**Product**
A benchtop screw-tightening machine that fetches small screws and drives them to a set torque.

**Who needs it and why**
- Electronics and appliance workshops that now tighten by hand and want the same torque in every screw.
- It is sold through automation dealers, who install it, teach the points and service it on the customer's bench.

**What it must do**
- Handle workpieces of up to 8 kg with their fixture, and up to 80 mm high.
- Reach a screw field of at least 150 x 250 mm on each workpiece.
- Let the operator load one workpiece while another is being screwed.
- Drive at least 1,000 screws an hour, at about ten turns each.
- Start with M2 pan-head screws (ISO 7045, cross recess) at 0.2 to 0.35 N m. Screws up to M3, at about 1 N m, follow by changing the tooling.
- Return to a taught point within 0.1 mm.

**Where it works**
- Bench space of 1,100 x 900 mm, with 1,000 mm free above the bench.
- At most 75 kg.
- Single-phase mains, 110 to 220 V, through an IEC 60320 C14 inlet. Shop air at 0.4 to 0.6 MPa.
- Dropped screws must not reach the guides or drives.
- The emergency stop must cut motor power, and the head must not fall.

**Business**
- 200 machines a year.
- Middle price: cost matters, but less than reliable tightening.
- The maker is a small machine builder. It can pay for simple, cheap tooling only, with no moulds or casting patterns. A few fitters build each machine from start to finish.

## Design

**What the brief asks of the axes**

At 1,000 screws an hour, one screw may take 3.6 s, including the trip to fetch it. I plan for 600 mm/s across and fore and aft, 400 mm/s vertically and 8 m/s², less at a belt's motor end. The heaviest table is 8 kg of work plus about 1.5 kg of table and saddle, so it needs 9.5 x 8 = 76 N. The head weighs about 9 kg and needs 72 N. About 4 kg of that also moves vertically: 40 N of weight and 32 N to accelerate.

**Two tables under a fixed bridge**

One table would leave the operator waiting. A turntable holds two workpieces, but they must change places together, and the head then needs both horizontal axes. Two separate tables, each with its own start button, avoid both. They stand 181 mm left and right of the middle and travel 300 mm.

A travelling bridge over fixed tables would move columns, beam and head for every screw, more than the 9.5 kg of a loaded table, and would sweep over the operator's hands. The bridge therefore stands still. The head travels 560 mm along it and 100 mm vertically.

**Screws in the middle**

A bought screw presenter stands between the tables, with its pick-up point on the bit's line, so the head needs no fore-and-aft travel to fetch a screw. The middle of either table is 181 mm away, 0.3 s at full speed. Outside the left table, the presenter would be about 540 mm from the middle of the right one, or 0.9 s each way.

The price is a strip beside the presenter. Within 105 mm of the middle, the controller must not lower Z beyond pick-up height. On the inner 24 mm of each table, only work 50 mm high or more can be screwed.

**A beam that does not twist**

The bit hangs about 235 mm in front of the beam's centre, so twist matters more than sag. A closed box, 100 mm high with walls of at least 3.5 mm, has a torsion constant of about 2 million mm⁴. Slit open, it would have less than a fiftieth of that. With 30 N at the bit in mid-span, the box twists 0.03 mrad, which moves the bit 0.007 mm.

The beam is one 6063 extrusion with the X rail bed on its front. Rail seats, their shoulders and the drive's holes are milled in one holding, so the rails are straight without shimming. The columns and side rails are extrusions too. With the PVC trim's, that makes seven dies, still to be quoted for 200 machines a year. Two are shared: Y and Z beds are one section, and X and Y saddles another.

**Belts across, a screw for Z**

X and both Y axes use a 15 mm toothed belt on 20-tooth pulleys, 60 mm a turn. That is 600 rpm at top speed; a screw of 20 mm lead would need 1,800 rpm, where a stepper has lost much of its torque. The 2 N m NEMA 23 motor gives 1.1 N m lasting, or about 110 N against the 76 N needed. The belt is set to 60 N a strand. With the saddle at the motor's end, the slack side stays taut only up to about 65 N. There the controller must start and brake at 5 m/s² at most, for 9.5 x 5 = 48 N; hard starts there are to be tested.

Z has a 12 mm ball screw of 20 mm lead. Its 1.2 N m motor gives 0.65 N m lasting: 0.65 x 2π x 0.85 / 0.02 = 170 N, against 72 N plus about 30 N of screwing thrust. The motor hangs behind the screw and drives it by a belt, so its mass stays near the X rails. The brake sits on the screw itself and holds even if that belt breaks. It gives 0.4 N m; the head's weight needs about 0.13.

Y and Z run on two size 12 rails, X on two of size 15. If the head jams on a workpiece, the air cylinder yields at about 120 N over its 14 mm stroke. At the corner of a table's screw field, that puts some 350 N on one size 12 block. Once the stroke is used up, Z's peak of 320 N and the head's weight make it about 1,000 N, against a static rating of nearly 4 kN.

**Stops and dropped screws**

Past each end of its stroke, a belt or screw axis runs free for 5 mm and then meets a polyurethane buffer. The rails are long enough to keep the blocks on for 7 mm of squeeze.

A fixed strip covers each Y drive. The saddle passes beneath it and comes up on both sides, so there is no slot on top for a screw to fall into.

**A driver that floats**

Z alone would stop the nozzle 7 mm above the table, and a rigid head would put the motor's full thrust on an M2 screw. The driver therefore rides on its own size 15 rail, lowered 14 mm by a 16 mm air cylinder. At 0.4 MPa this gives 173 mm² x 0.4 = 69 N.

The cylinder pushes through a spring with 6 mm of play. Ten turns of M2 advance 4 mm, so the bit can follow the screw even with Z standing still. I estimate 22 to 29 N on the bit, to be tested. Shock absorbers and adjustable screws end the stroke.

The bought servo screwdriver gives 0.32 x 3.5 = 1.1 N m lasting, or about 1 N m after its gear's losses. For the brief final tightening it can give up to 3 N m, enough for M3. The stainless nozzle is turned. Vacuum draws the screw in, and a 4.1 mm pocket centres the 4 mm head. The nozzle gives way by up to 4 mm as the bit drives the screw home. Two dowels in the driver's shelf put it on the bit's axis, where the bit has 0.2 mm of play all round.

**Plate and sheet for the rest**

Tables, head plates and brackets are milled from 6061 plate. Console, floor, covers and small brackets are laser-cut and bent steel. Neither needs dedicated tooling. The long, shallow covers are S355, because a hand may lean on them.

**Wires, air and the emergency stop**

Supplies, drives, board and valves stand on the floor tray under the deck. The head's lines climb inside the left column and its tubes outside it; both cross the beam in a drag chain. The emergency stop drops a contactor that cuts the 48 V supply, and takes power from the Z brake and the feed valve. The brake closes and the air lifts the driver. A chopper holds the 48 V rail at 53 V when an axis brakes, under the drives' 60 V.

**Building and servicing**

The frame is screwed together first. The wired tray goes in from below, then the Y modules and the beam go onto their dowels. Z module, head and drag chain follow, then console and rear panel. The lid and presenter go on last. Three screws free the lid over the board and drives; the presenter must be unplugged first.

**Check against the brief**

- Work of 8 kg: met, with 110 N for the 76 N needed, and 65 N for 48 N at the motor's end.
- Height of 80 mm: met. The raised nozzle clears the table by 107 mm, which leaves 27 mm for the fixture's base, the screw and a gap.
- Field of 150 x 250 mm: met, with 173 x 300 mm on the narrower side for work of any height. The table is only 176 mm deep, so longer work needs a fixture that overhangs it.
- Loading during work: not met yet. The two tables allow it, but the operator can reach in safely only with the guards and light curtains described below. Their layout has to be worked out from the stopping time. Whether a hand at one table can still reach the head at the presenter, past the guard between the tables, is to be checked.
- 1,000 screws an hour: I calculate 2.8 s at a table's far edge, about 1,300 an hour. To be tested.
- M2 at 0.2 to 0.35 N m: to be tested. M3: the driver suffices, but its nozzle, its bit and the presenter's parts for that size are still to be made or bought, and the spring's thrust has to be worked out for the larger recess. The nozzle cap's 7.1 mm bore rules out larger heads.
- Return within 0.1 mm: to be tested. One encoder count is 60 / 4,000 = 0.015 mm.
- Space: met without guards, at about 920 x 755 x 870 mm with tubes, mains plug and moving parts. Whether the 145 mm of depth left is enough for the light curtains and the controls outside them depends on the stopping time and is to be checked. At full travel, the drag chain overhangs the beam's right end by almost 70 mm.
- Mass: 65 kg estimated without guards, to be weighed with them.
- Mains and air: both supplies take 110 to 220 V through the C14 inlet, but their current at 110 V has to be checked against the 6.3 A fuse. Air is met for the cylinder: the regulator spans 0.05 to 0.85 MPa, and the cylinder's 69 N at 0.4 MPa exceed the bit's 29 N; the ejector's vacuum at 0.4 MPa is to be tested.
- Dropped screws: not met yet. The Y drives are covered from above, but slots of 10.5 mm stay open along their sides, and along the beam's top and underside, where the saddles pass. A 4 mm screw head fits through, so brush strips must close the side slots and the beam's top one before release. In the slots, the saddles leave only 1 mm on the cover's side and 2.5 mm on the bed's for bent bristles, so the strips' place has to be worked out; their hold and drag are to be tested. The four 11 mm screw holes in the beam's top, two of them over the X motor, still need plugs.
- Emergency stop: not met yet. The circuit cuts the 48 V and closes the Z brake; to be tested on each machine. If the air fails too, the driver sinks up to 14 mm onto its stop. Before release, a pilot-operated check valve must be added at the cylinder to hold it up. Its place beside the speed controller, its pilot tube from the other port and a release for the trapped air have to be worked out. It may not hold a driver that is caught on its way down, with little air left under the piston; that case needs a remedy too.
- Price: not costed. Parts, dies and fitters' hours must be priced before release.

The open front has no guard or light curtain. Before release, the machine needs fixed guards, one of them between the tables, and a light curtain before each table, which stops that table and any movement of the head over it while a hand is inside. The model's one contactor cuts all drives, so each table and the head need their own safe cut-off. The console's buttons, emergency stop and touch panel would lie behind the curtains and must move outside them. The model still has these controls on the console, and it lacks the guards, light curtains, separate safe cut-offs, brush strips, hole plugs and check valve. The maker must assess the machine's risk before release, and the dealer the remaining risk at each installation.

design.py (build123d, millimetres) builds the pieces and their assembly, and ends with product, the parts list, where each made piece names the folder of its shop programs. Its other words: bodies: what moves as one, the first standing still; joins: how the copies of a body hold; joints: a tree, each at 0 in the pose drawn; stops: copies that meet at the end of a range; couples: gears, screws, belts and cables; springs: their two ends; cables: drawn only; order: each copy with the way it comes from, and how far; show: about six seconds of the product at work; slings: cloth or cord fast to two bodies; carries: the load of its use; yearly: how many are made in a year; spec: the ratings, loads, sizes and flows of such a product; drives: what moves each axis; tools: tool points with their payload. Part 1 of 5:

FILE: design.py
"""Benchtop screw-driving robot: a bridge with an X-Z head, two Y tables and a screw presenter."""

import math
from collections import defaultdict
from contextlib import contextmanager
from functools import cache

from build123d import *


# Product frame: x to the right of the middle, y back from the console's face, z up from the bench.
UP, DOWN, RIGHT, LEFT, REAR, FRONT = (Vector(v) for v in ((0, 0, 1), (0, 0, -1), (1, 0, 0), (-1, 0, 0), (0, 1, 0), (0, -1, 0)))
SIDES = (-1, 1)

# Stock and fasteners
THIN, SHEET, FLOOR_T = 1.21, 1.52, 1.9  # 18, 16 and 14 gauge
PLATE_6, PLATE_8, PLATE_10, PLATE_13, PLATE_19 = 6.35, 7.94, 9.53, 12.7, 19.05
PITCH = {3: 0.5, 4: 0.7, 5: 0.8, 6: 1, 8: 1.25}
CLEAR = {3: 3.4, 4: 4.5, 5: 5.5, 6: 6.6, 8: 9}
COUNTERBORE = {3: 6.5, 4: 8}
CAP_HEAD = {3: 5.5, 4: 7, 5: 8.5, 6: 10}
CLINCH = {3: (4.2, 6.3, 1.5), 4: (5.4, 7.9, 2)}  # self-clinching nuts: shank and hole, body, height
LEAD_IN = 0.3
MILL_R = 3.5  # inside corners, a little over a 1/4 inch cutter
DOWEL_D, SMALL_DOWEL_D, DOWEL_L, DOWEL_SUNK, DOWEL_FIT, DOWEL_SLOT = 4, 3, 10, 6.5, 0.02, 2

# Base
FOOT_H, FOOT_X = 18, 290
BASE_Z = FOOT_H + FLOOR_T
DECK_Z = 184
BASE_HALF, BASE_FRONT, BASE_REAR = 368, 130, 680
BASE_L = BASE_REAR - BASE_FRONT
SIDE_W, SIDE_H, SIDE_WALL, SIDE_WEB = 33, DECK_Z - BASE_Z, 3.5, 8
SIDE_WEBS = (50, 152)  # heights of the two webs
SIDE_CHAMFER = (12, 9)
INNER_HALF = BASE_HALF - SIDE_W
TRIM_X, TRIM_W, TRIM_T = 12.75, 10.5, 3
BAR_W, BAR_H, BAR_Y, BAR_SCREW_Y = 38.1, 19.05, (180, 596), 10  # cross bars
BAR_TOP = DECK_Z - PLATE_8
BAR_Z = (BASE_Z + BAR_H / 2, BAR_TOP - BAR_H / 2)
ACCESS_D = 11  # lets an M6 cap screw through a profile's near wall
FLOOR_FRONT, FLOOR_EAR, FLOOR_HALF, FLOOR_SCREW_X = 22, (323, 7), 360, (-150, 0, 150)
FLOOR_TAB_Y, FLOOR_TAB_H, CONSOLE_SCREW_Y, CONSOLE_SCREW_Z = (36, 120), 26, (50, 106), 35
DECK_GAP, DECK_LAP, DECK_SCREW_SUNK = 0.8, 122, 7
DECK_SCREW_X, DECK_SCREW_PITCH, LID_SCREW_X = 283, 60, 105
REAR_SCREW_X, TUBE_SLOT = (-200, 0, 200), 8
REAR_Z, FAN_X, FAN_SIZE, FAN_PITCH = 105, 0, 60, 50  # rear panel
GROMMET_X, GROMMET_Z, GROMMET_HOLE, SERIAL_X, FEEDER_SOCKET_X, BUZZER_X = -305, 65, 22, -85, 70, 110
SERIAL_CUT, SERIAL_PITCH = (18.5, 11), 25  # D-sub 9
FUSE_Y, FUSE_Z, FUSE_D, FUSE_DEPTH = 100, 70, 12, 30  # holder for a 5 x 20 fuse in the console's left wing

# Console
CONSOLE_KNEE, SLOPE = 74, 43
SLOPE_L = (DECK_Z - CONSOLE_KNEE) / math.sin(math.radians(SLOPE))
SLOPE_Y = SLOPE_L * math.cos(math.radians(SLOPE))
CONSOLE_R, WING_R, CORNER_GAP, LIP_SCREW_Y = 3, 6, 0.5, 125.5
RECESS_HALF, RECESS_TOP, RECESS_DEPTH = 319, 50, 18
INLET_X, INLET_Z, INLET_CUT = -292, 33.5, (27.5, 20)  # IEC 60320 C14, snap-in
USB_X, USB_Z, USB_CUT, USB_PITCH = -190, 35, (15, 7.5), 30  # USB type A
ROCKER_X, ROCKER_Z, ROCKER_CUT = 268, 34.5, (28, 22)
PANEL_SIZE, PANEL_CUT, PANEL_BEZEL, PANEL_DEPTH = (200.4, 146.5), (192, 138), 6, 27  # 7 inch touch panel
PANEL_SCREW, GASKET_T, GASKET_GAP = (86, 35), 2, 1.4  # the foam is squeezed by 30%
BUTTON_S, BUTTON_D, STOP_D = 79, 19, 22
BUTTON_ROW = [132 + 40.5 * k for k in range(6)]
STOP_X = BUTTON_ROW[4]
BUTTON_X = [-200] + [x for x in BUTTON_ROW if x != STOP_X]

# Bridge
COLUMN_W, COLUMN_FRONT, COLUMN_WALL, COLUMN_END_WALL, COLUMN_RIB = 30, 582, 3.5, 6, 11
COLUMN_RIB_Y, COLUMN_SCREW_Z = (623, 661), (66, 136)
COLUMN_X, COLUMN_SEAM = BASE_HALF + COLUMN_W / 2, (613, 1.5, 0.5)  # the seam: place, width, depth
BEAM_DOWEL_X = 374
RISER_Y, RISER_Z, RISER_D = sum(COLUMN_RIB_Y) / 2, 101, 24  # cable way up the columns
BEAM_Z, BEAM_WEB_Y, BEAM_HALF, BEAM_WALL, BEAM_BOSS = 517.5, 610, 392, 3.5, 10
BEAM_BACK = BASE_REAR - BEAM_WEB_Y
BEAM_COVER_H, BEAM_COVER_SCREW = 103, (388.5, 25.5)
BEAM_LEDGE, BEAM_NOTCH = 14.5, 1.5
BEAM_INLET_X, BEAM_TUBE_X, BEAM_MOTOR_HOLE, BEAM_INLET_D = 380, -345, (285, 500), 21  # cable ways
BEAM_OUTLET, BEAM_OUTLET_D = (-345, 654), 30

# Linear modules, in their own frame: x across, y along the travel from the saddle's middle at home, z out from the bed's back.
MODULE_HALF, TROUGH_HALF, TROUGH_T, SHELF_T, BED_WALL_X, BED_WALL_H = 50, 13.5, 3.5, 6, 42, 20
BLOCK_TOP, STRIP_TOP, STRIP_HALF, STRIP_FLANGE, STRIP_TAB = 22.5, 38, 50.5, 7.5, 13
END_SCREW_X, END_SCREW_Z, STRIP_SCREW_X, TENSION_Z = 46, (15.5, 5), 40.5, 31
# MGN profile rails: rail height and hole pitch, holes from screw to screw, block width, length, height and ground clearance, its hole pattern, rail offset, block offset
GUIDE = {12: dict(rail_h=8, pitch=25, every=2, w=27, l=34.7, h=13, gap=3, holes=(20, 15), x=27.5, y=27),
         15: dict(rail_h=10, pitch=40, every=1, w=32, l=42.1, h=16, gap=4, holes=(25, 20), x=29, y=22.5)}
DATUM_W, DATUM_H = 2.5, 1.7  # the shoulder that each rail is pushed against
SADDLE_L, SADDLE_T, SADDLE_HALF, SADDLE_CHEEK, SADDLE_TOP = 90, 7, 72.5, 9.5, 41
SADDLE_WEB_X, SADDLE_FLANGE_Z = (51.5, 57), (13.5, 20)
SADDLE_SCREW_Y, BLOCK_LAND, HOLDER_LAND = 38, 47, 24  # the lands are the milled faces for blocks and nut holder
SADDLE_FACE = BLOCK_TOP + SADDLE_T
CHEEK_X = SADDLE_HALF - SADDLE_CHEEK / 2
PULLEY_TEETH, BELT_PITCH, PULLEY_D, PULLEY_FLANGE_D, PULLEY_Z = 20, 3, 18.34, 24, 4  # HTD 3M
BELT_W, BELT_T, PULLEY_H, PULLEY_HUB = 15, 1.3, 18, 7
BELT_Z = PULLEY_Z + (PULLEY_H - BELT_W) / 2
BELT_LEAD = PULLEY_TEETH * BELT_PITCH
IDLER_SCREW, IDLER_RACE, IDLER_WASHER, IDLER_HOLE = 5, (8, 19), (5.3, 10, 1), 16
YOKE_Y, YOKE_HALF, YOKE_TOWER, YOKE_EAR, YOKE_ROOF, YOKE_TOP, YOKE_SCREW = (-18, 12), 27, 17.5, 6.5, 23.5, 35.5, (22.5, -3)
CLAMP_L, CLAMP_X, CLAMP_SCREW = 30, -4, (2, 9)
# Past each end of its stroke an axis runs free for the overtravel and then meets a buffer. A loaded table at full speed, with its motor still
# pushing, squeezes that by under 7: the blocks stay on their rails, and the saddle stops 2 short of the home sensor.
OVERTRAVEL, BUFFER_X, BUFFER_D, BUFFER_L, BUFFER_STUD = 5, -35, 12, 15, 6
SENSOR_X, SENSOR_Y, SENSOR_SCREW_Y, SENSOR_HOLE, SENSOR_HOLE_D = 35, -SADDLE_L / 2 - OVERTRAVEL - 9, (-11, -18), (33.5, -89), 10
FLAG_SCREW_X, FLAG_SCREW_Y, FLAG_REACH, FLAG_TIP = 27.5, (-41, -33), 21, 18.5
STOP_BLOCK_L, STOP_BLOCK_H, STOP_BLOCK_SCREW_Y, STOP_BLOCK_SUNK = 30, 30, (15.5, 25), 10.5
MOTOR_SIZE, MOTOR_PITCH, MOTOR_PILOT, MOTOR_SHAFT, MOTOR_SHAFT_L = 57, 47.14, 38.1, 8, 30  # NEMA 23
MOTOR_L, Z_MOTOR_L = 96, 76  # with the encoder
MOTOR_PLUG, MOTOR_PLUG_X = (12, 10, 8), 7  # width, height and reach
FLAT_DEPTH = 0.5
SHAFT_FLAT = MOTOR_SHAFT / 2 - FLAT_DEPTH
BEAM_WINDOW = MOTOR_SIZE / 2 + 2  # the X motor goes in through it

# Y axes
Y_CENTRE, Y_HOME, Y_TRAVEL, Y_RAIL = 181, 243, 300, 415
Y_BED = (BASE_FRONT + PLATE_8 - Y_HOME, 700 - Y_HOME)
Y_IDLER, Y_MOTOR, Y_BED_SCREW = -81, 402, (16.5, 8)  # for a belt of 1026
TABLE_SIZE = (200, 176)

# X axis; the head stands at the left end
HEAD_X, X_TRAVEL, X_RAIL = -282, 560, 672
X_BED = (-BEAM_HALF - HEAD_X, BEAM_HALF - HEAD_X)
X_IDLER, X_MOTOR = -75, 645  # for a belt of 1500
CHAIN_X, CHAIN_Y, CHAIN_W, CHAIN_H, CHAIN_PITCH, CHAIN_WALL, CHAIN_SCREW_Y = -300, 660, 40, 20, 25, 1.5, (-8, 6)
CHAIN_BEND, CHAIN_RUNS = (15, 44, 73, 102, 131, 160, 173, 176, 178), (17, 11)  # headings of the links in the bend; straight links
CHAIN_LIFT = 12  # of the moving end, above the top plate's underside
TONGUE_L, TONGUE_HALF, LINES_HALF, LINES_Y = 10, 12, 5.3, (-18.1, 16.1)  # the lines are tied to a tongue at each end of the chain

# Z axis
Z_BACK, Z_HOME, Z_TRAVEL, Z_RAIL = BEAM_WEB_Y - SADDLE_TOP, 569.5, 100, 215
Z_BOTTOM, Z_TOP, Z_COVER_Y, Z_COVER_DEPTH, HOOD_H = 346, 685, 490, 47.5, 40
Z_PLATE_UNDER, Z_PLATE_OVER = Z_TOP - PLATE_19, Z_BOTTOM + PLATE_10
Z_BED = (Z_HOME - Z_PLATE_UNDER, Z_HOME - Z_PLATE_OVER)
SCREW_Y, SCREW_D, SCREW_LEAD, JOURNAL_D, PULLEY_JOURNAL_D = 518, 12, 20, 8, 6  # ball screw
SCREW_BEARING, BEARING_PROUD, BEARING_CAP_T, BEARING_CAP_SCREW = (8, 22, 7), 0.2, 3.04, 12  # the cap bears on the rings, not on the plate
BEARING_FLOAT, JOURNAL_TIGHT = 0.3, 0.006  # the lower bearing: end float each way in its seat, and its k5 journal
NUT_D, NUT_L, NUT_FLANGE, NUT_SCREW, NUT_HOLDER_H, NUT_HOLDER_SCREW = 24, 40, 10, (13.86, 8), 30, 8
Z_BELT_SPAN, Z_MOTOR_SEAT, Z_PLATE_REAR, Z_PULLEY_Z = 84, 7, 118, Z_TOP + 6
Z_PLATE_FRONT = Z_COVER_Y + THIN + 0.5 - SCREW_Y
Z_COVER_SCREW_Y, HOOD_SCREW_Y, HOOD_SCREW_Z = (-16, 10), (60, 104), Z_TOP - 5
CHAIN_BRACKET_SCREW = [(40, 84), (40, 106)]
Z_DOWEL_X, Z_PLUGS = 20, {"Z home": (-45.5, 96), "brake": (-36.5, 96)}
LEAD_PLUG, LEAD_PLUG_SCREW, LEAD_PLUG_LUG, LEAD_PLUG_AXIS = (8, 24, 10), 16, 2, 6.5
BRAKE_D, BRAKE_H, BRAKE_PCD = 48, 24, 41
Z_CHEEK_X, Z_SADDLE_HALF = 55.5, 60

# Head, in its own frame: on the bit's axis, at the driver's seat.
BIT_Y, SEAT_Z = 410, 461
TOOL_BACK, TOOL_TOP, TOOL_HALF, TOOL_WAIST, TOOL_NECK, TOOL_BOTTOM = 78, 176, 61, 54, 37, -64
TOOL_FRONT = TOOL_BACK - PLATE_10
TOOL_ROWS = [Z_HOME - SEAT_Z + 15 * (k - 2.5) for k in range(6)]
STOP_HOLE_X, STOP_HOLE_Z, STOP_SCREW_Z = -43.5, (166, 146, 136, 126, 116, 106, 96), (146, 126)
FEED_RAIL, FEED_BLOCK_Z, FEED_TRAVEL, CUSHION_TRAVEL, NOZZLE_TRAVEL = 210, (30, 100), 14, 6, 4
SLIDE_BACK = TOOL_FRONT - GUIDE[15]["h"]
FEED_Y = SLIDE_BACK - PLATE_13 / 2
SLIDE_HALF, SLIDE_TOP, LUG_Z = 35, 131, (97, 104)
SHELF_HALF, SHELF_FRONT, SHELF_SCREW_X = 37, -35, (-25, 0, 25)
DRIVER_SIZE, DRIVER_FLANGE, DRIVER_TOP, DRIVER_CAP, DRIVER_NOSE, DRIVER_SCREW = 65, 13, 124, 5, 21, 24
CHUCK_Z, CHUCK_SCREW_Z, BIT_D, BIT_TIP_Z = (-24, -36, -42), -30, 4, -125
UPPER_STOP_X, UPPER_STOP_Z, UPPER_DAMPER_X = (-47.5, -16), (152, 160), -24.5
UPPER_SCREW_X, UPPER_STOP_NOSE = -11, (-5.5, 52)  # the stop screw behind the driver's plug
LOWER_STOP_X, LOWER_STOP_Z, LOWER_STOP_SCREW_X = (-40, 35), (-49, -39), (-8, 27)
LOWER_DAMPER_X, DEPTH_SENSOR_X, FEED_STOP_X, STOP_FRONT = -32, -19, 17, 38
DEPTH_PLUG = (-22, 60)  # on the tool plate, behind the driver
DAMPER_D, DAMPER_L, DAMPER_PIN = 8, 38, 9  # the pin would bottom at 8
CYLINDER_X, CYLINDER_Z, CYLINDER_L, CYLINDER_NOSE, CYLINDER_PORT_Z = 50, 183, 124, 16, (9, 115)  # 16 mm bore, nose M16 x 1.5
CYLINDER_BRACKET_HALF, CYLINDER_SCREW_X = 12, 6
# Preloaded to outweigh the nozzle's spring and the lower damper's, so that the bit's thrust keeps a PH0 point in its recess
CUSHION_SPRING = dict(wire=0.9, outer=11.7, coils=5, free=36, fitted=24)
PUSH_ROD_HEX, PUSH_ROD_HEAD, PUSH_ROD_D, PUSH_ROD_SUNK = 11.112, 9, 5, 6
HANGER_HALF, HANGER_Y, HANGER_FOOT = 12.5, (-12, 14.5, 23.5), (-68, -61)
HANGER_HEAD, HANGER_SCREW, HANGER_DOWEL = (32.5, -25), (6, 28), (8, 19)
# Nozzle, in its own frame: on the bit's axis, under the hanger's foot.
BODY_HEX, BODY_HEX_H, BODY_END, BODY_BORE, BODY_BORE_TOP, BODY_PILOT, BODY_SCREW_X, BODY_PORT_Z = 22.225, 10, -23, 8, -2.5, (10, 2), 8.5, -5.5
BODY_THREAD, CAP_D, CAP_END, NOZZLE_COLLAR, NOZZLE_D = 12, 15, -26, 8, 7
# Nozzle and bit are changed with the screw. These are for ISO 7045 M2 (head 4 x 1.6, recess PH0), tightened to 0.2 to 0.35 N m.
NOZZLE_STEPS = ((NOZZLE_D, -46), (5, -59))  # the tip keeps its 5 to the end, as a wall round the head's pocket
NOZZLE_BORE, NOZZLE_MOUTH, NOZZLE_POCKET, BIT_BORE = (4.9, -42), 3.4, (4.1, 1), BIT_D + 0.5
# 0.45 N/mm and 5.6 N of preload, against the 4 N with which 0.8 bar of vacuum draws the collar in
NOZZLE_SPRING = dict(wire=0.6, outer=7.7, coils=7, free=25, fitted=BODY_BORE_TOP - BODY_END - NOZZLE_COLLAR)
SEAL_SEAT = (6.6, 1.8)  # O-ring 4 x 1.5, squeezed by 13%

# Presenter and its cradle
CRADLE_HALF, CRADLE_Y, CRADLE_T, CRADLE_SCREW = 83.5, (373, 633), 11, [(72, 386), (50, 610)]
CRADLE_BAR_Y, CRADLE_BAR_H, CRADLE_SLOT_Y, CRADLE_SLOT_X = (440, 633), 16, (453, 533, 613), 74
PRESENTER_HALF, PRESENTER_Y, PRESENTER_L, PRESENTER_H, PRESENTER_STEP, PRESENTER_CHEEK = 63, 387, 183, 147, (51, 75), 3.5
PRESENTER_Z = DECK_Z + CRADLE_T
PRESENTER_SCREW_Y = (40, 150)

# Air regulator behind the left column
REGULATOR_X, REGULATOR_Z, REGULATOR_NECK, REGULATOR_SCREW_Z = -340, 326, 30, 11

# Electrics on the floor: x, y, width, length, height
DRIVE_X = dict(Y1=-75, X=-25, Z=25, Y2=75)
UNITS = {"Stepper drive": ([(x, 490) for x in DRIVE_X.values()], 34, 104, 76),
         "Spindle drive": ([(140, 480)], 45, 136, 90),
         "Brake chopper": ([(-140, 490)], 40, 80, 40),
         "Contactor": ([(150, 270)], 45, 58, 60),
         "Mains filter": ([(-262, 105)], 40, 54, 30),
         "Terminal block": ([(280, 110)], 30, 70, 22),
         "Valve manifold": ([(-290, 480)], 44, 80, 24),
         "Vacuum ejector": ([(-220, 480)], 22, 90, 34)}
UNIT_LUG, UNIT_LUG_T = 12, 2.5
SUPPLIES = {"Motor supply": ((262, 325), 115, 215), "Control supply": ((262, 508), 97, 129)}
SUPPLY_H, SUPPLY_FOOT = 30, 25
DUCT_X, DUCT_Y, DUCT_W, DUCT_WALL, DUCT_SCREW_X = (-205, 235), 70, 20, 1.2, (-180, 210)  # for the mains wires
FLOOR_EARTH, CONSOLE_EARTH, REAR_EARTH, LUG_T = (325, 110, BASE_Z), (305, 9.5, RECESS_TOP + SHEET), (285, BASE_REAR, 56), 0.8  # earth bolts
BOARD_AT, BOARD_SIZE, BOARD_T, BOARD_POST = (-40, 300), (200, 120), 1.6, 10
BOARD_HOLES = [(x, y) for x in (-95, 0, 95) for y in (-55, 55)]
BOARD_Z = FOOT_H + BOARD_POST
# JST sockets: x, y, series, ways. Only sockets with the same pin-out take the same plug.
SOCKET_PITCH = dict(VH=3.96, XH=2.5, PH=2)
BOARD_SOCKETS = {"power": (91, -35, "VH", 2), "contactor": (91, -20, "VH", 3), "stop": (62, -51, "VH", 4),
                 "fan": (91, -8, "XH", 2), "panel": (-20, -51, "XH", 4), "brake": (-54, 51, "XH", 5), "air": (-76, 51, "XH", 7), "spindle": (91, 35, "XH", 8),
                 "X home": (-36, 51, "XH", 3), "Y1 home": (-76, -51, "XH", 3), "Y2 home": (44, -51, "XH", 3), "Z home": (-91, 20, "XH", 3), "depth": (-91, 5, "XH", 3),
                 "Y1": (16, 51, "XH", 6), "X": (37, 51, "XH", 6), "Z": (58, 51, "XH", 6), "Y2": (79, 51, "XH", 6),
                 "left start": (-56, -51, "PH", 2), "serial": (-20, 51, "PH", 3), "presenter": (91, 17, "PH", 4), "buzzer": (91, 4, "PH", 5), "buttons": (20, -51, "PH", 6)}
SIGNAL_WIRE, WIRE, SENSOR_LEAD, BRAKE_LEAD, DATA_LEAD, MOTOR_LEAD, DRIVER_LEAD, MAINS_CORD = 1.5, 2.5, 3, 3.5, 5, 6, 8, 7
AIR_TUBE, FEED_TUBE = 6, 4
# The head's cable and tubes arch over the hood in two lengths of spiral wrap; tubes run down outside the left column.
WRAP_R, WRAP_PITCH, WRAP_BAND = 8.5, 27, 16
WRAP_ENDS = {"rear": ((-331, 654, 742), (-394, 612, 785)), "front": ((-376, 494, 801), (-282, 440, 750))}
BUNDLE_Y, BUNDLE = 705, [(-416, 108), (-433, 129), (-444, 193), (-430, 269), (-416, 366), (-411, 428)]
TIE_D, TIE_W, TIE_T, TIE_Z = 14.4, 4, 1.2, (BUNDLE[1][1], BUNDLE[3][1])


# ---------------------------------------------------------------- features

def normal_to(axis, at=0):
    """The sketch plane across an axis. X: y, z. Y: x, z. Z: x, y."""
    return {"X": Plane.YZ.offset(at), "Y": Plane.XZ.offset(-at), "Z": Plane.XY.offset(at)}[axis]


def outline(points, plane=Plane.XY, voids=()):
    """A sketch through (u, v) corners; (u, v, r) is a corner with a radius."""
    with BuildSketch(plane) as sketch:
        for loop, mode in [(points, Mode.ADD), *((void, Mode.SUBTRACT) for void in voids)]:
            with BuildSketch(mode=mode) as shape:
                Polygon(*[p[:2] for p in loop], align=None)
                for r in sorted({p[2] for p in loop if len(p) > 2}):
                    spots = [p[:2] for p in loop if p[2:] == (r,)]
                    fillet([v for v in shape.vertices() if any(math.dist((v.X, v.Y), s) < 1e-4 for s in spots)], r)
    return sketch.sketch


def prism(axis, points, start, end, mode=Mode.ADD, voids=()):
    """An outline extruded along an axis."""
    way = {"X": RIGHT, "Y": REAR, "Z": UP}[axis]
    extrude(outline(points, normal_to(axis, min(start, end)), voids), abs(end - start), dir=way, mode=mode)


def frame(u0, u1, v0, v1, r=0):
    """The corners of a rectangle."""
    return [(u, v, r) if r else (u, v) for u, v in ((u0, v0), (u1, v0), (u1, v1), (u0, v1))]


def both_halves(half):
    """An outline that is symmetric about u = 0, from its right half."""
    return [*half, *[(-p[0], *p[1:]) for p in reversed(half)]]


def four(u, v):
    return [(a * u, b * v) for a in SIDES for b in SIDES]


def block(xs, ys, zs, mode=Mode.ADD):
    with Locations((sum(xs) / 2, sum(ys) / 2, sum(zs) / 2)):
        Box(*(abs(b - a) for a, b in (xs, ys, zs)), mode=mode)


def facing(point, way):
    """A place at a point, with its z along a direction."""
    return Plane(origin=point, z_dir=way).location


def turned(profile):
    """A solid of revolution about z, from (radius, z) corners."""
    with BuildPart() as piece:
        revolve(outline(profile, Plane.XZ), Axis.Z)
    return piece.part


def steps(*stages):
    """A turned profile from (diameter, from z, to z) stages, in order along the axis."""
    return [(0, stages[0][1]), *[(d / 2, z) for d, *ends in stages for z in ends], (0, stages[-1][2])]


def feature(profile, points, way, mode=Mode.SUBTRACT):
    """A turned feature at each point; its z looks along way, out of the face."""
    tool = turned(profile)
    with Locations(*[facing(p, way) for p in points]):
        add(tool, mode=mode)


def boss(points, way, d, height):
    feature(steps((d, 0, height)), points, way, Mode.ADD)


def holes(points, way, d, depth):
    feature(steps((d, 0, -depth)), points, way)


def tapped(points, way, size, depth):
    """Blind threads, with the tap drill three pitches deeper."""
    core, floor = (size - PITCH[size]) / 2, -depth - 3 * PITCH[size]
    feature([(0, 0), (size / 2, 0), (size / 2, -depth), (core, -depth), (core, floor), (0, floor - 0.6 * core)], points, way)


def reamed(points, way, d, depth, blind=False):
    """Close holes with a lead-in; a blind one ends in the drill's point."""
    feature([(0, 0), (d / 2 + LEAD_IN, 0), (d / 2, -LEAD_IN), (d / 2, -depth), (0, -depth - 0.3 * d * blind)], points, way)


def dowel_seats(points, way, d=DOWEL_D, through=0):
    """Holes that grip a dowel; blind, unless they go through a given thickness."""
    reamed(points, way, d - DOWEL_FIT, through or DOWEL_SUNK + 1.5, blind=not through)


def dowel_holes(points, way, d=DOWEL_D, through=0):
    """Holes that slip over a dowel."""
    reamed(points, way, d + DOWEL_FIT, through or DOWEL_L - DOWEL_SUNK + 1.5, blind=not through)


def counterbored(points, way, size, sunk, depth):
    feature(steps((COUNTERBORE[size], 0, -sunk), (CLEAR[size], -sunk, -depth)), points, way)


def slots(points, way, along, width, play, depth):
    """Slots that let a screw move by play, from end to end."""
    for p in points:
        with BuildSketch(Plane(origin=p, x_dir=along, z_dir=way), mode=Mode.PRIVATE) as slot:
            SlotCenterToCenter(play, width)
        extrude(slot.sketch, depth, dir=-way, mode=Mode.SUBTRACT)


def hole_and_slot(points, way, depth):
    """For two dowels that stand in different pieces: the first places, the second only turns."""
    first, second = (Vector(p) for p in points)
    holes([first], way, DOWEL_D + DOWEL_FIT, depth)
    slots([second], way, second - first, DOWEL_D + DOWEL_FIT, DOWEL_SLOT, depth)


def hexagon(across, z0, z1, mode=Mode.ADD):
    """A hexagon prism about z with its corners on x."""
    r = across / math.sqrt(3)
    prism("Z", [(r * math.cos(k * math.pi / 3), r * math.sin(k * math.pi / 3)) for k in range(6)], z0, z1, mode)


def folded(line, t, r):
    """The section of bent sheet: line is one face, the metal lies to its right, r is the inside radius."""
    ways = [(Vector(*b) - Vector(*a)).normalized() for a, b in zip(line, line[1:])]
    near, far = [], []
    for p, a, b in zip(line, [ways[0], *ways], [*ways, ways[-1]]):
        q = Vector(*p) + Vector(a.Y + b.Y, -a.X - b.X) * (t / (1 + a.dot(b)))
        turn = a.cross(b).Z
        radii = ((), ()) if abs(turn) < 1e-6 else ((r,), (r + t,)) if turn > 0 else ((r + t,), (r,))
        near.append((*p, *radii[0]))
        far.append((q.X, q.Y, *radii[1]))
    return near + far[::-1]


def at_z(points, z):
    return [(x, y, z) for x, y in points]


def at_y(points, y):
    return [(x, y, z) for x, z in points]


def ring_of(count, d, start=0):
    return [(d / 2 * math.cos(a), d / 2 * math.sin(a)) for a in (math.radians(start + 360 * k / count) for k in range(count))]


def rail_holes(size, length):
    """Hole positions along a profile rail, from its middle."""
    pitch = GUIDE[size]["pitch"]
    count = (length - 15) // pitch + 1
    return [pitch * (k - (count - 1) / 2) for k in range(count)]


def rail_screws(size, length, travel):
    return [(s * GUIDE[size]["x"], travel / 2 + y) for s in SIDES for y in rail_holes(size, length)[::GUIDE[size]["every"]]]


def block_screws(size):
    g = GUIDE[size]
    return [(x + u, y + v) for x, y in four(g["x"], g["y"]) for u, v in four(g["holes"][0] / 2, g["holes"][1] / 2)]


def motor_screws(y):
    return [(u, y + v) for u, v in four(MOTOR_PITCH / 2, MOTOR_PITCH / 2)]


def stop_block_faces(travel):
    """Where a module's two stop blocks begin, and which way they run from there."""
    reach = SADDLE_L / 2 + OVERTRAVEL + BUFFER_L
    return [(-reach, -1), (travel + reach, 1)]


def stop_block_screws(travel):
    return [(BUFFER_X, face + s * y) for face, s in stop_block_faces(travel) for y in STOP_BLOCK_SCREW_Y]


def yoke_screws(idler):
    return [(s * YOKE_SCREW[0], idler + YOKE_SCREW[1]) for s in SIDES]


def unit_screws(name):
    spots, _, length, _ = UNITS[name]
    return [(x, y + s * (length + UNIT_LUG) / 2) for x, y in spots for s in SIDES]


def supply_holes(name):
    _, w, l = SUPPLIES[name]
    return four((w + UNIT_LUG) / 2, l / 2 - SUPPLY_FOOT)


def supply_screws(name):
    (x, y), _, _ = SUPPLIES[name]
    return [(x + u, y + v) for u, v in supply_holes(name)]


def lead_plug_screws(u, v):
    return [(u, v + s * LEAD_PLUG_SCREW) for s in SIDES]


UNIT_SCREWS = [p for name in UNITS for p in unit_screws(name)] + [p for name in SUPPLIES for p in supply_screws(name)]
DUCT_SCREWS = [(x, DUCT_Y) for x in DUCT_SCREW_X]
REAR_SCREWS = [(x, CONSOLE_SCREW_Z) for x in REAR_SCREW_X]
LID_SCREWS = [(s * LID_SCREW_X, BAR_Y[1]) for s in SIDES]
COLUMN_DOWELS = [(COLUMN_RIB_Y[0], z) for z in SIDE_WEBS]
SENSOR_SCREWS = [(SENSOR_X, SENSOR_Y + y) for y in SENSOR_SCREW_Y]
FLAG_SCREWS = [(FLAG_SCREW_X, y) for y in FLAG_SCREW_Y]
CLAMP_SCREWS, CLAMP_DOWEL = [(CLAMP_SCREW[0], s * CLAMP_SCREW[1]) for s in SIDES], [(CLAMP_SCREW[0], 0)]
CHEEK_DOWELS = [(s * CHEEK_X, 0) for s in SIDES]
BOARD_POSTS = [(BOARD_AT[0] + x, BOARD_AT[1] + y) for x, y in BOARD_HOLES]
CRADLE_SCREWS = [(s * x, y) for x, y in CRADLE_SCREW for s in SIDES]
BEAM_END_SCREWS = [(s * (MODULE_HALF - BEAM_BOSS / 2), z) for s in SIDES for z in (SHELF_T - BEAM_BOSS / 2, BEAM_BOSS / 2 - BEAM_BACK)]
Z_END_SCREWS = [(s * END_SCREW_X, Z_BACK - SCREW_Y - z) for s in SIDES for z in END_SCREW_Z]
Z_END_DOWELS = [(s * Z_DOWEL_X, Z_BACK - SCREW_Y - SHELF_T / 2) for s in SIDES]
Z_PLUG_SCREWS = [p for at in Z_PLUGS.values() for p in lead_plug_screws(*at)]
SLOPE_FRAME = Location((0, 0, CONSOLE_KNEE), (SLOPE, 0, 0))  # y up the slope, z out of it


# ---------------------------------------------------------------- base

def side_rail_outline():
    slot, foot, floor = TRIM_W / 2, TRIM_W / 2 + 1, SIDE_H - TRIM_T
    return [(0, 0, 0.5), (SIDE_W, 0, 1), (SIDE_W, SIDE_H - SIDE_CHAMFER[1], 6), (SIDE_W - SIDE_CHAMFER[0], SIDE_H, 6),
            (TRIM_X + slot, SIDE_H), (TRIM_X + foot, floor), (TRIM_X - foot, floor), (TRIM_X - slot, SIDE_H), (0, SIDE_H, 0.5)]


def side_rail_voids():
    w, far, roof = SIDE_WALL, SIDE_W - SIDE_WALL, SIDE_H - TRIM_T - SIDE_WALL
    low, high = (z - BASE_Z for z in SIDE_WEBS)
    top = high + SIDE_WEB / 2
    return [frame(w, far, w, low - SIDE_WEB / 2, 1), frame(w, far, low + SIDE_WEB / 2, high - SIDE_WEB / 2, 1),
            [(w, top, 1), (far, top, 1), (far, roof - 4, 1), (far - 6, roof, 1), (w, roof, 1)]]


@cache
def make_side_rail_right():
    """Three-chamber extrusion with a dovetail for the blue strip, left bare where the bars seat, which earth it. Origin: its inner, lower, front corner."""
    w = SIDE_WALL
    bars = [(y + s * BAR_SCREW_Y - BASE_FRONT, z - BASE_Z) for y in BAR_Y for z in BAR_Z for s in SIDES]
    column = [(y - BASE_FRONT, z - BASE_Z) for y in COLUMN_RIB_Y for z in COLUMN_SCREW_Z]
    with BuildPart() as piece:
        prism("Y", side_rail_outline(), 0, BASE_L, voids=side_rail_voids())
        holes([(0, *p) for p in bars], LEFT, CLEAR[6], w)
        holes([(SIDE_W, *p) for p in bars], RIGHT, ACCESS_D, w + 1)
        holes([(SIDE_W, *p) for p in column], RIGHT, CLEAR[6], w)
        holes([(0, *p) for p in column], LEFT, ACCESS_D, w)
        dowel_holes([(SIDE_W, y - BASE_FRONT, z - BASE_Z) for y, z in COLUMN_DOWELS], RIGHT)
        holes([(0, RISER_Y - BASE_FRONT, RISER_Z - BASE_Z)], LEFT, RISER_D, SIDE_W)
        tapped([(SIDE_W / 2, BASE_L, z - BASE_Z) for z in SIDE_WEBS], REAR, 4, 9)
    return piece.part


@cache
def make_side_rail_left():
    with BuildPart() as piece:
        add(mirror(make_side_rail_right(), Plane.YZ, mode=Mode.PRIVATE))
    return piece.part


TRIM_PLAY = 0.15
TRIM_OUTLINE = both_halves([(TRIM_W / 2 - TRIM_PLAY + 1, 0, 0.3), (TRIM_W / 2 - TRIM_PLAY, TRIM_T, 0.3)])


@cache
def make_trim_strip():
    """Blue PVC strip that slides into a side rail's dovetail."""
    with BuildPart() as piece:
        prism("Y", TRIM_OUTLINE, 0, BASE_L)
    return piece.part


def cross_bar():
    with BuildPart() as piece:
        Box(2 * INNER_HALF, BAR_W, BAR_H)
        for s in SIDES:
            tapped([(s * INNER_HALF, t * BAR_SCREW_Y, 0) for t in SIDES], RIGHT * s, 6, 14.5)
    return piece.part


DECK_SCREWS_X = [s * DECK_SCREW_X + t * DECK_SCREW_PITCH / 2 for s, t in four(1, 1)]


@cache
def make_upper_bar():
    """Carries the Y beds and the decks"""
    with BuildPart() as piece:
        add(cross_bar())
        tapped([(s * Y_CENTRE + t * Y_BED_SCREW[0], Y_BED_SCREW[1], BAR_H / 2) for s, t in four(1, 1)] + [(x, 0, BAR_H / 2) for x, _ in LID_SCREWS], UP, 4, 11)
        dowel_seats([(s * Y_CENTRE, 0, BAR_H / 2) for s in SIDES], UP)
        counterbored([(x, 0, -BAR_H / 2) for x in DECK_SCREWS_X], DOWN, 3, DECK_SCREW_SUNK, BAR_H)
    return piece.part


@cache
def make_lower_bar():
    """Carries the floor and takes the feet"""
    with BuildPart() as piece:
        add(cross_bar())
        tapped([(x, 0, -BAR_H / 2) for x in FLOOR_SCREW_X], DOWN, 4, 9)
        holes([(s * FOOT_X, 0, -BAR_H / 2) for s in SIDES], DOWN, 8, BAR_H)
    return piece.part


@cache
def make_floor():
    """Tray for the electrics, with a tab at each side for the console and a lip for the rear panel. Origin: under the console's face"""
    tab, (ear, tip) = BASE_HALF - SHEET, FLOOR_EAR
    with BuildPart() as piece:
        prism("Z", both_halves([(ear, FLOOR_FRONT, 3), (ear, tip, 3), (FLOOR_HALF, tip, 3), (FLOOR_HALF, BASE_REAR - 3 * FLOOR_T, 3)]), 0, FLOOR_T)
        prism("Y", folded([(tab, FLOOR_TAB_H), (tab, 0), (-tab, 0), (-tab, FLOOR_TAB_H)], FLOOR_T, FLOOR_T), *FLOOR_TAB_Y)
        prism("X", folded([(BASE_REAR, FLOOR_TAB_H), (BASE_REAR, 0), (BAR_Y[1], 0)], FLOOR_T, FLOOR_T), 5 - INNER_HALF, INNER_HALF - 5)
        holes([(x, y, 0) for x in FLOOR_SCREW_X for y in BAR_Y], DOWN, CLEAR[4], FLOOR_T)
        holes([(s * FOOT_X, y, 0) for s in SIDES for y in BAR_Y], DOWN, CLEAR[8], FLOOR_T)
        holes([(x, BASE_REAR, z - FOOT_H) for x, z in REAR_SCREWS], REAR, CLINCH[4][0], FLOOR_T)
        holes(at_z(BOARD_POSTS, 0), DOWN, 4.2, FLOOR_T)  # press-in standoffs
        holes([(*FLOOR_EARTH[:2], 0)], DOWN, CLEAR[4], FLOOR_T)
        holes(at_z(UNIT_SCREWS + DUCT_SCREWS, 0), DOWN, CLINCH[4][0], FLOOR_T)
        for s in SIDES:
            holes([(s * tab, y, CONSOLE_SCREW_Z - FOOT_H) for y in CONSOLE_SCREW_Y], RIGHT * s, CLINCH[4][0], FLOOR_T)
        slots([(12 * k, 120, 0) for k in range(-10, 11)], DOWN, REAR, 5, 50, FLOOR_T)  # cooling air comes in here
    return piece.part


@cache
def make_centre_deck():
    """The lid over the electrics: it slides in from behind between the Y beds, with its rebate under the console's lip. Origin: top face, above the console's face."""
    half = Y_CENTRE - MODULE_HALF - DECK_GAP
    with BuildPart() as piece:
        block((-half, half), (DECK_LAP, BASE_REAR + SHEET), (-PLATE_8, 0))
        block((-half, half), (DECK_LAP, BASE_FRONT + DECK_GAP), (-SHEET, 0), Mode.SUBTRACT)
        counterbored(at_z(LID_SCREWS, 0), UP, 4, 4.5, PLATE_8)
        holes(at_z(CRADLE_SCREWS, 0), UP, 4, PLATE_8)
        holes([(0, LIP_SCREW_Y, 0)], UP, 3, PLATE_8)
    return piece.part


@cache
def make_side_deck():
    """Between a Y bed and a side rail. Origin: top face, on its middle line."""
    half = (INNER_HALF - Y_CENTRE - MODULE_HALF) / 2 - DECK_GAP
    with BuildPart() as piece:
        block((-half, half), (BASE_FRONT + DECK_GAP, BASE_REAR), (-PLATE_8, 0))
        tapped([(s * DECK_SCREW_PITCH / 2, y, -PLATE_8) for s in SIDES for y in BAR_Y], DOWN, 3, 5)
    return piece.part


def on_slope(s, sunk=0):
    """y and z of a place s up the console's slope and sunk behind its face."""
    p = (SLOPE_FRAME * Pos(0, s, -sunk)).position
    return p.Y, p.Z


@cache
def make_console():
    """Face, slope, lip and both wings in one sheet. Origin: on the bench, under the middle of its face."""
    round_r = WING_R + SHEET
    half = BASE_HALF - round_r
    start, end = ((CONSOLE_R + SHEET) * math.tan(math.radians(a / 2)) for a in (90 - SLOPE, SLOPE))
    end = SLOPE_L - end
    edge = outline(folded([(half - 1, 0), (BASE_HALF, 0), (BASE_HALF, -round_r - 1)], SHEET, WING_R), Plane.XZ.offset(-start))
    low, high = on_slope(start, round_r + 1), on_slope(end, round_r + 1)
    wing = [(SHEET + CORNER_GAP, BASE_Z), (BASE_FRONT, BASE_Z), (BASE_FRONT, high[1]), high, low, (SHEET + CORNER_GAP, low[1] - 5)]
    with BuildPart() as piece:
        extrude(SLOPE_FRAME * edge, end - start, dir=SLOPE_FRAME.y_axis.direction)
        prism("X", wing, BASE_HALF - SHEET, BASE_HALF)
        holes([(BASE_HALF, y, CONSOLE_SCREW_Z) for y in CONSOLE_SCREW_Y], RIGHT, CLEAR[4], SHEET)
        prism("Y", [(half, BASE_Z), (BASE_HALF, BASE_Z), (BASE_HALF, CONSOLE_KNEE - start - 1, 6), (half, CONSOLE_KNEE - start - 1)], 0, SHEET)
        prism("X", folded([(0, BASE_Z), (0, CONSOLE_KNEE), (SLOPE_Y, DECK_Z), (BASE_FRONT, DECK_Z)], SHEET, CONSOLE_R), 0, half)
        mirror(about=Plane.YZ)
        block((-RECESS_HALF, RECESS_HALF), (0, SHEET), (BASE_Z, RECESS_TOP), Mode.SUBTRACT)
        holes([(0, LIP_SCREW_Y, DECK_Z)], UP, CLEAR[3], SHEET)
        holes([(-BASE_HALF, FUSE_Y, FUSE_Z)], LEFT, FUSE_D + 0.3, SHEET)
        with BuildSketch(Plane(SLOPE_FRAME)):
            with Locations((0, SLOPE_L / 2)):
                Rectangle(*PANEL_CUT)
            with Locations(*[(x, BUTTON_S) for x in BUTTON_X]):
                Circle(BUTTON_D / 2 + 0.2)
            with Locations((STOP_X, BUTTON_S)):
                Circle(STOP_D / 2 + 0.25)
        extrude(amount=-SHEET, mode=Mode.SUBTRACT)
    return piece.part


@cache
def make_socket_panel():
    """The recess under the console, for inlet, USB socket and mains switch. Origin as the console's."""
    back, wide, top = RECESS_DEPTH + SHEET, RECESS_HALF + SHEET, RECESS_TOP + SHEET
    with BuildPart() as piece:
        prism("X", folded([(SHEET, top), (back, top), (back, BASE_Z)], SHEET, SHEET), -RECESS_HALF + 2 * SHEET, RECESS_HALF - 2 * SHEET)
        prism("Z", folded([(-wide, SHEET), (-wide, back), (wide, back), (wide, SHEET)], SHEET, SHEET), BASE_Z, RECESS_TOP - 2 * SHEET)
        for x, z, (w, h) in ((INLET_X, INLET_Z, INLET_CUT), (USB_X, USB_Z, USB_CUT), (ROCKER_X, ROCKER_Z, ROCKER_CUT)):
            block((x - w / 2, x + w / 2), (RECESS_DEPTH, back), (z - h / 2, z + h / 2), Mode.SUBTRACT)
        holes([(USB_X + s * USB_PITCH / 2, RECESS_DEPTH, USB_Z) for s in SIDES], FRONT, CLEAR[3], SHEET)
        holes([CONSOLE_EARTH], UP, CLEAR[4], SHEET)
    return piece.part


@cache
def make_panel_clamp():
    """Screwed to the touch panel's back, its leg bears on the console. Origin: between its screws"""
    leg = PANEL_CUT[0] / 2 + 4.5 - PANEL_SCREW[0]
    with BuildPart() as piece:
        prism("Y", folded([(leg, PANEL_DEPTH - SHEET), (leg, -SHEET), (-7, -SHEET)], SHEET, SHEET), -PANEL_SCREW[1] - 8, PANEL_SCREW[1] + 8)
        holes([(0, s * PANEL_SCREW[1], 0) for s in SIDES], UP, CLEAR[4], SHEET)
    return piece.part


@cache
def make_rear_panel():
    """Its top edge lies under the Y beds and the lid. Origin: on the bench, under the middle of its inner face"""
    notch = Y_CENTRE + MODULE_HALF + 1
    half = [(BASE_HALF, BASE_Z, 2), (BASE_HALF, DECK_Z - SIDE_CHAMFER[1], 6), (BASE_HALF - SIDE_CHAMFER[0], DECK_Z, 6), (notch, DECK_Z), (notch, BAR_TOP - 0.5)]
    with BuildPart() as piece:
        prism("Y", both_halves(half), 0, SHEET)
        block((-BASE_HALF, GROMMET_X), (0, SHEET), [GROMMET_Z + s * TUBE_SLOT / 2 for s in SIDES], Mode.SUBTRACT)  # the panel comes off the air tubes by it
        through = [(s * (INNER_HALF + SIDE_W / 2), z) for s in SIDES for z in SIDE_WEBS] + REAR_SCREWS + [REAR_EARTH[::2]]
        through += [(FAN_X + u, REAR_Z + v) for u, v in four(FAN_PITCH / 2, FAN_PITCH / 2)]
        holes(at_y(through, 0), FRONT, CLEAR[4], SHEET)
        for x, z, d in ((GROMMET_X, GROMMET_Z, GROMMET_HOLE), (FEEDER_SOCKET_X, REAR_Z, 16.2), (BUZZER_X, REAR_Z, 22.3)):
            holes([(x, 0, z)], FRONT, d, SHEET)
        block([SERIAL_X + s * SERIAL_CUT[0] / 2 for s in SIDES], (0, SHEET), [REAR_Z + s * SERIAL_CUT[1] / 2 for s in SIDES], Mode.SUBTRACT)
        holes([(SERIAL_X + s * SERIAL_PITCH / 2, 0, REAR_Z) for s in SIDES], FRONT, CLEAR[3], SHEET)
        for k in range(-3, 4):  # fan guard
            slots([(FAN_X + 7.5 * k, 0, REAR_Z)], FRONT, UP, 5, 2 * math.sqrt(26 ** 2 - (7.5 * k) ** 2) - 3, SHEET)
    return piece.part


# ---------------------------------------------------------------- bridge

COLUMN_H, COLUMN_DEPTH = BEAM_Z - MODULE_HALF - BASE_Z, BASE_REAR - COLUMN_FRONT
SEAM_EDGES = [COLUMN_SEAM[0] - COLUMN_FRONT + s * COLUMN_SEAM[1] / 2 for s in SIDES]
COLUMN_OUTLINE = [*frame(0, COLUMN_W, 0, COLUMN_DEPTH, 1.5), (0, SEAM_EDGES[1]), (COLUMN_SEAM[2], SEAM_EDGES[1]), (COLUMN_SEAM[2], SEAM_EDGES[0]), (0, SEAM_EDGES[0])]


def column_voids():
    edges = [COLUMN_END_WALL, *[y - COLUMN_FRONT + s * COLUMN_RIB / 2 for y in COLUMN_RIB_Y for s in SIDES], COLUMN_DEPTH - COLUMN_END_WALL]
    return [frame(COLUMN_WALL, COLUMN_W - COLUMN_WALL, a, b, 1.5) for a, b in zip(edges[::2], edges[1::2])]


def column(side):
    """Extrusion with two solid ribs for the screws and dowels. Origin: the inner, lower, front corner."""
    ribs = [y - COLUMN_FRONT for y in COLUMN_RIB_Y]
    with BuildPart() as piece:
        prism("Z", COLUMN_OUTLINE, 0, COLUMN_H, voids=column_voids())
        tapped([(0, y, z - BASE_Z) for y in ribs for z in COLUMN_SCREW_Z], LEFT, 6, 14.5)
        tapped([(COLUMN_W / 2, y, COLUMN_H) for y in ribs], UP, 6, 14.5)
        dowel_seats([(0, y - COLUMN_FRONT, z - BASE_Z) for y, z in COLUMN_DOWELS], LEFT)
        dowel_seats([(BEAM_DOWEL_X - BASE_HALF, ribs[0], COLUMN_H)], UP)
        holes([(0, RISER_Y - COLUMN_FRONT, RISER_Z - BASE_Z)], LEFT, RISER_D, COLUMN_WALL)
        if side < 0:
            holes([(COLUMN_W / 2, COLUMN_DEPTH, REGULATOR_Z + s * REGULATOR_SCREW_Z - BASE_Z) for s in SIDES], REAR, 4, COLUMN_END_WALL)
            mirror(about=Plane.YZ, mode=Mode.REPLACE)
    return piece.part


@cache
def make_column_right():
    return column(1)


@cache
def make_column_left():
    return column(-1)


@cache
def make_regulator_bracket():
    """Origin: on the regulator's axis"""
    screw = -COLUMN_X - REGULATOR_X
    with BuildPart() as piece:
        prism("Y", frame(screw - 12, 21, -19.5, 19.5, 4), 0, FLOOR_T)
        holes([(0, 0, 0)], FRONT, REGULATOR_NECK + 0.3, FLOOR_T)
        holes([(screw, 0, s * REGULATOR_SCREW_Z) for s in SIDES], FRONT, CLEAR[4], FLOOR_T)
    return piece.part


def rail_seat(size):
    """Across the module: the seat's inner edge, the datum shoulder's face and its back; and the seat's height."""
    g = GUIDE[size]
    datum = g["x"] + size / 2
    return datum - size, datum, datum + DATUM_W, BLOCK_TOP - g["h"]


def bed_outline(size, stock=None):
    """The section of the Y and Z beds, or with the larger rails the beam's. As extruded, it has a rib for each rail, with stock on seat and datum."""
    back, wall_x = (-BEAM_BACK, MODULE_HALF - BEAM_WALL) if size == 15 else (0, BED_WALL_X)
    inner, datum, outer, seat = rail_seat(size)
    rib = [(outer, SHELF_T), (outer, seat + DATUM_H), (datum - stock, seat + DATUM_H), (datum - stock, seat + stock), (inner, seat + stock), (inner, SHELF_T)] if stock else []
    return both_halves([(MODULE_HALF, back, 0.5), (MODULE_HALF, BED_WALL_H, 0.5), (wall_x, BED_WALL_H, 0.5), (wall_x, SHELF_T), *rib,
                        (TROUGH_HALF, SHELF_T, 0.5), (TROUGH_HALF, TROUGH_T, 0.5)])


def beam_void():
    inner, corner = MODULE_HALF - BEAM_WALL, MODULE_HALF - BEAM_BOSS
    return both_halves([(corner, BEAM_WALL - BEAM_BACK, 1), (corner, BEAM_BOSS - BEAM_BACK, 1), (inner, BEAM_BOSS - BEAM_BACK, 1),
                        (inner, SHELF_T - BEAM_BOSS, 1), (corner, SHELF_T - BEAM_BOSS, 1), (corner, 0, 1)])


def module_features(size, rail, travel, idler=None, motor=None):
    """Rail seats with their datums, and the holes that every module has."""
    inner, datum, outer, seat = rail_seat(size)
    run = [(travel + s * rail) / 2 for s in SIDES]
    for s in SIDES:
        block((s * inner, s * outer), run, (SHELF_T, seat))
        block((s * datum, s * outer), run, (seat, seat + DATUM_H))
    holes(at_z(rail_screws(size, rail, travel), seat), UP, 3, seat)
    holes(at_z(SENSOR_SCREWS, SHELF_T), UP, 3, SHELF_T)
    holes(at_z(stop_block_screws(travel), SHELF_T), UP, 4, SHELF_T)
    holes(at_z([SENSOR_HOLE], SHELF_T), UP, SENSOR_HOLE_D + 0.2, SHELF_T)
    if motor:
        holes(at_z(yoke_screws(idler), SHELF_T), UP, 4, SHELF_T)
        holes([(0, idler, TROUGH_T)], UP, IDLER_HOLE, TROUGH_T)  # room for the head of the idler's screw
        holes(at_z(motor_screws(motor), SHELF_T), UP, CLEAR[5], SHELF_T)
        holes([(0, motor, SHELF_T)], UP, MOTOR_PILOT + 0.2, SHELF_T)


BEAM_DOWELS = [(MODULE_HALF, s * BEAM_DOWEL_X - HEAD_X, BEAM_WEB_Y - COLUMN_RIB_Y[0]) for s in SIDES]

@cache
def make_beam():
    """The X module's bed and a torsion box in one extrusion"""
    ribs = [(s * COLUMN_X - HEAD_X, BEAM_WEB_Y - y) for s in SIDES for y in COLUMN_RIB_Y]
    with BuildPart() as piece:
        prism("Y", bed_outline(15), *X_BED, voids=[beam_void()])
        module_features(15, X_RAIL, X_TRAVEL, X_IDLER, X_MOTOR)
        prism("Z", frame(-BEAM_WINDOW, BEAM_WINDOW, X_MOTOR - BEAM_WINDOW, X_BED[1] + 10, 5), -BEAM_BACK, BEAM_WALL - BEAM_BACK, Mode.SUBTRACT)
        holes([(MODULE_HALF, *p) for p in ribs], RIGHT, CLEAR[6], BEAM_WALL)  # +x is the beam's underside
        holes([(-MODULE_HALF, *p) for p in ribs], LEFT, ACCESS_D, BEAM_WALL)
        hole_and_slot(BEAM_DOWELS, RIGHT, BEAM_WALL)
        holes([(MODULE_HALF, s * BEAM_INLET_X - HEAD_X, BEAM_WEB_Y - RISER_Y) for s in SIDES], RIGHT, BEAM_INLET_D, BEAM_WALL)
        holes([(-MODULE_HALF, BEAM_OUTLET[0] - HEAD_X, BEAM_WEB_Y - BEAM_OUTLET[1])], LEFT, BEAM_OUTLET_D, BEAM_WALL)
        holes([(BEAM_Z - z, x - HEAD_X, -BEAM_BACK) for x, z in ((BEAM_TUBE_X, BEAM_Z), BEAM_MOTOR_HOLE)], DOWN, RISER_D, BEAM_WALL)
        holes([(-MODULE_HALF, CHAIN_X + CHAIN_PITCH / 2 - HEAD_X, BEAM_WEB_Y - CHAIN_Y - y) for y in CHAIN_SCREW_Y], LEFT, 3, BEAM_WALL)
        for y, way in zip(X_BED, (FRONT, REAR)):
            tapped(at_y(BEAM_END_SCREWS, y), way, 4, 11.5)
    return piece.part


@cache
def make_beam_end_plate():
    """Closes the beam; its ledge carries the cover. Origin: its outer face, in the module's frame."""
    top = STRIP_TOP - THIN
    with BuildPart() as piece:
        block((-MODULE_HALF, MODULE_HALF), (0, PLATE_6), (-BEAM_BACK, top))
        block((-MODULE_HALF, MODULE_HALF), (0, BEAM_LEDGE), (BED_WALL_H + 2, top))
        for s in SIDES:  # room for the cover's bends
            block((s * (MODULE_HALF - BEAM_NOTCH), s * MODULE_HALF), (0, BEAM_LEDGE), (top - BEAM_NOTCH, top), Mode.SUBTRACT)
        holes(at_y(BEAM_END_SCREWS, 0), FRONT, CLEAR[4], PLATE_6)
        counterbored([(0, 0, TENSION_Z)], FRONT, 4, 4.5, BEAM_LEDGE)
        tapped([(s * BEAM_COVER_SCREW[1], BEAM_HALF + PLATE_6 - BEAM_COVER_SCREW[0], top) for s in SIDES], UP, 4, 8.5)
    return piece.part


@cache
def make_beam_cover():
    """Origin: the middle of its face."""
    half, length = BEAM_COVER_H / 2, BEAM_HALF + PLATE_6
    with BuildPart() as piece:
        prism("Y", folded([(-half, -STRIP_FLANGE), (-half, 0), (half, 0), (half, -STRIP_FLANGE)], THIN, THIN), -length, length)
        slots(at_z(four(BEAM_COVER_SCREW[1], BEAM_COVER_SCREW[0]), 0), UP, REAR, CLEAR[4] + 0.5, 6, THIN)
    return piece.part


# ---------------------------------------------------------------- linear modules

def bed(ends, end_screws):
    """The extrusion that the Y and Z modules share."""
    with BuildPart() as piece:
        prism("Y", bed_outline(12), *ends)
        for y, way in zip(ends, (FRONT, REAR)):
            tapped([(s * END_SCREW_X, y, z) for s in SIDES for z in end_screws], way, 4, 12.5)
    return piece.part


Y_BED_SCREWS = [(s * Y_BED_SCREW[0], y + Y_BED_SCREW[1] - Y_HOME) for s in SIDES for y in BAR_Y]
Y_BED_DOWELS = [(0, y - Y_HOME, TROUGH_T) for y in BAR_Y]


@cache
def make_y_bed():
    with BuildPart() as piece:
        add(bed(Y_BED, END_SCREW_Z[:1]))
        module_features(12, Y_RAIL, Y_TRAVEL, Y_IDLER, Y_MOTOR)
        holes(at_z(Y_BED_SCREWS, SHELF_T), UP, CLEAR[4], SHELF_T)
        hole_and_slot(Y_BED_DOWELS, UP, TROUGH_T)
    return piece.part


@cache
def make_y_end_plate():
    """Origin: the middle of its inner lower edge."""
    with BuildPart() as piece:
        prism("Y", frame(-STRIP_HALF, STRIP_HALF, 0, STRIP_TOP), -PLATE_8, 0)
        holes([(s * END_SCREW_X, 0, END_SCREW_Z[0]) for s in SIDES] + [(0, 0, TENSION_Z)], REAR, CLEAR[4], PLATE_8)
        holes([(s * STRIP_SCREW_X, 0, TENSION_Z) for s in SIDES], REAR, CLEAR[3], PLATE_8)
    return piece.part


@cache
def make_y_strip():
    """The fixed cover that the saddle wraps round. In the module's frame."""
    top, (front, rear), inset = STRIP_TOP, Y_BED, 3 * SHEET
    with BuildPart() as piece:
        prism("Y", folded([(-STRIP_HALF, top - STRIP_FLANGE), (-STRIP_HALF, top), (STRIP_HALF, top), (STRIP_HALF, top - STRIP_FLANGE)], SHEET, SHEET), front + inset, rear - inset)
        prism("X", folded([(front, top - STRIP_TAB), (front, top), (rear, top), (rear, top - STRIP_TAB)], SHEET, SHEET), inset - STRIP_HALF, STRIP_HALF - inset)
        for y, way in zip(Y_BED, (FRONT, REAR)):
            holes([(s * STRIP_SCREW_X, y, TENSION_Z) for s in SIDES], way, CLINCH[3][0], SHEET)
            slots([(0, y, top - STRIP_TAB)], way, UP, CLEAR[4], 2 * (TENSION_Z - top + STRIP_TAB), SHEET)  # lifts off over the tension screw
    return piece.part


def land(half, z, stock):
    """The right half of a face at z that is extruded proud by stock, and milled flat."""
    return [(half, z + stock), (half, z)] if stock else []


def saddle_outline(stock=0):
    """As extruded, it has stock on the blocks' face and on the cheeks."""
    (inner, outer), (low, high), cheek, top = SADDLE_WEB_X, SADDLE_FLANGE_Z, SADDLE_HALF - SADDLE_CHEEK, SADDLE_TOP + stock
    return both_halves([*land(BLOCK_LAND, BLOCK_TOP, -stock), (inner, BLOCK_TOP, 0.5), (inner, low, 0.5), (SADDLE_HALF, low, 2), (SADDLE_HALF, top), (cheek, top),
                        (cheek, high, 0.5), (outer, high, 0.5), (outer, SADDLE_FACE, 2)])
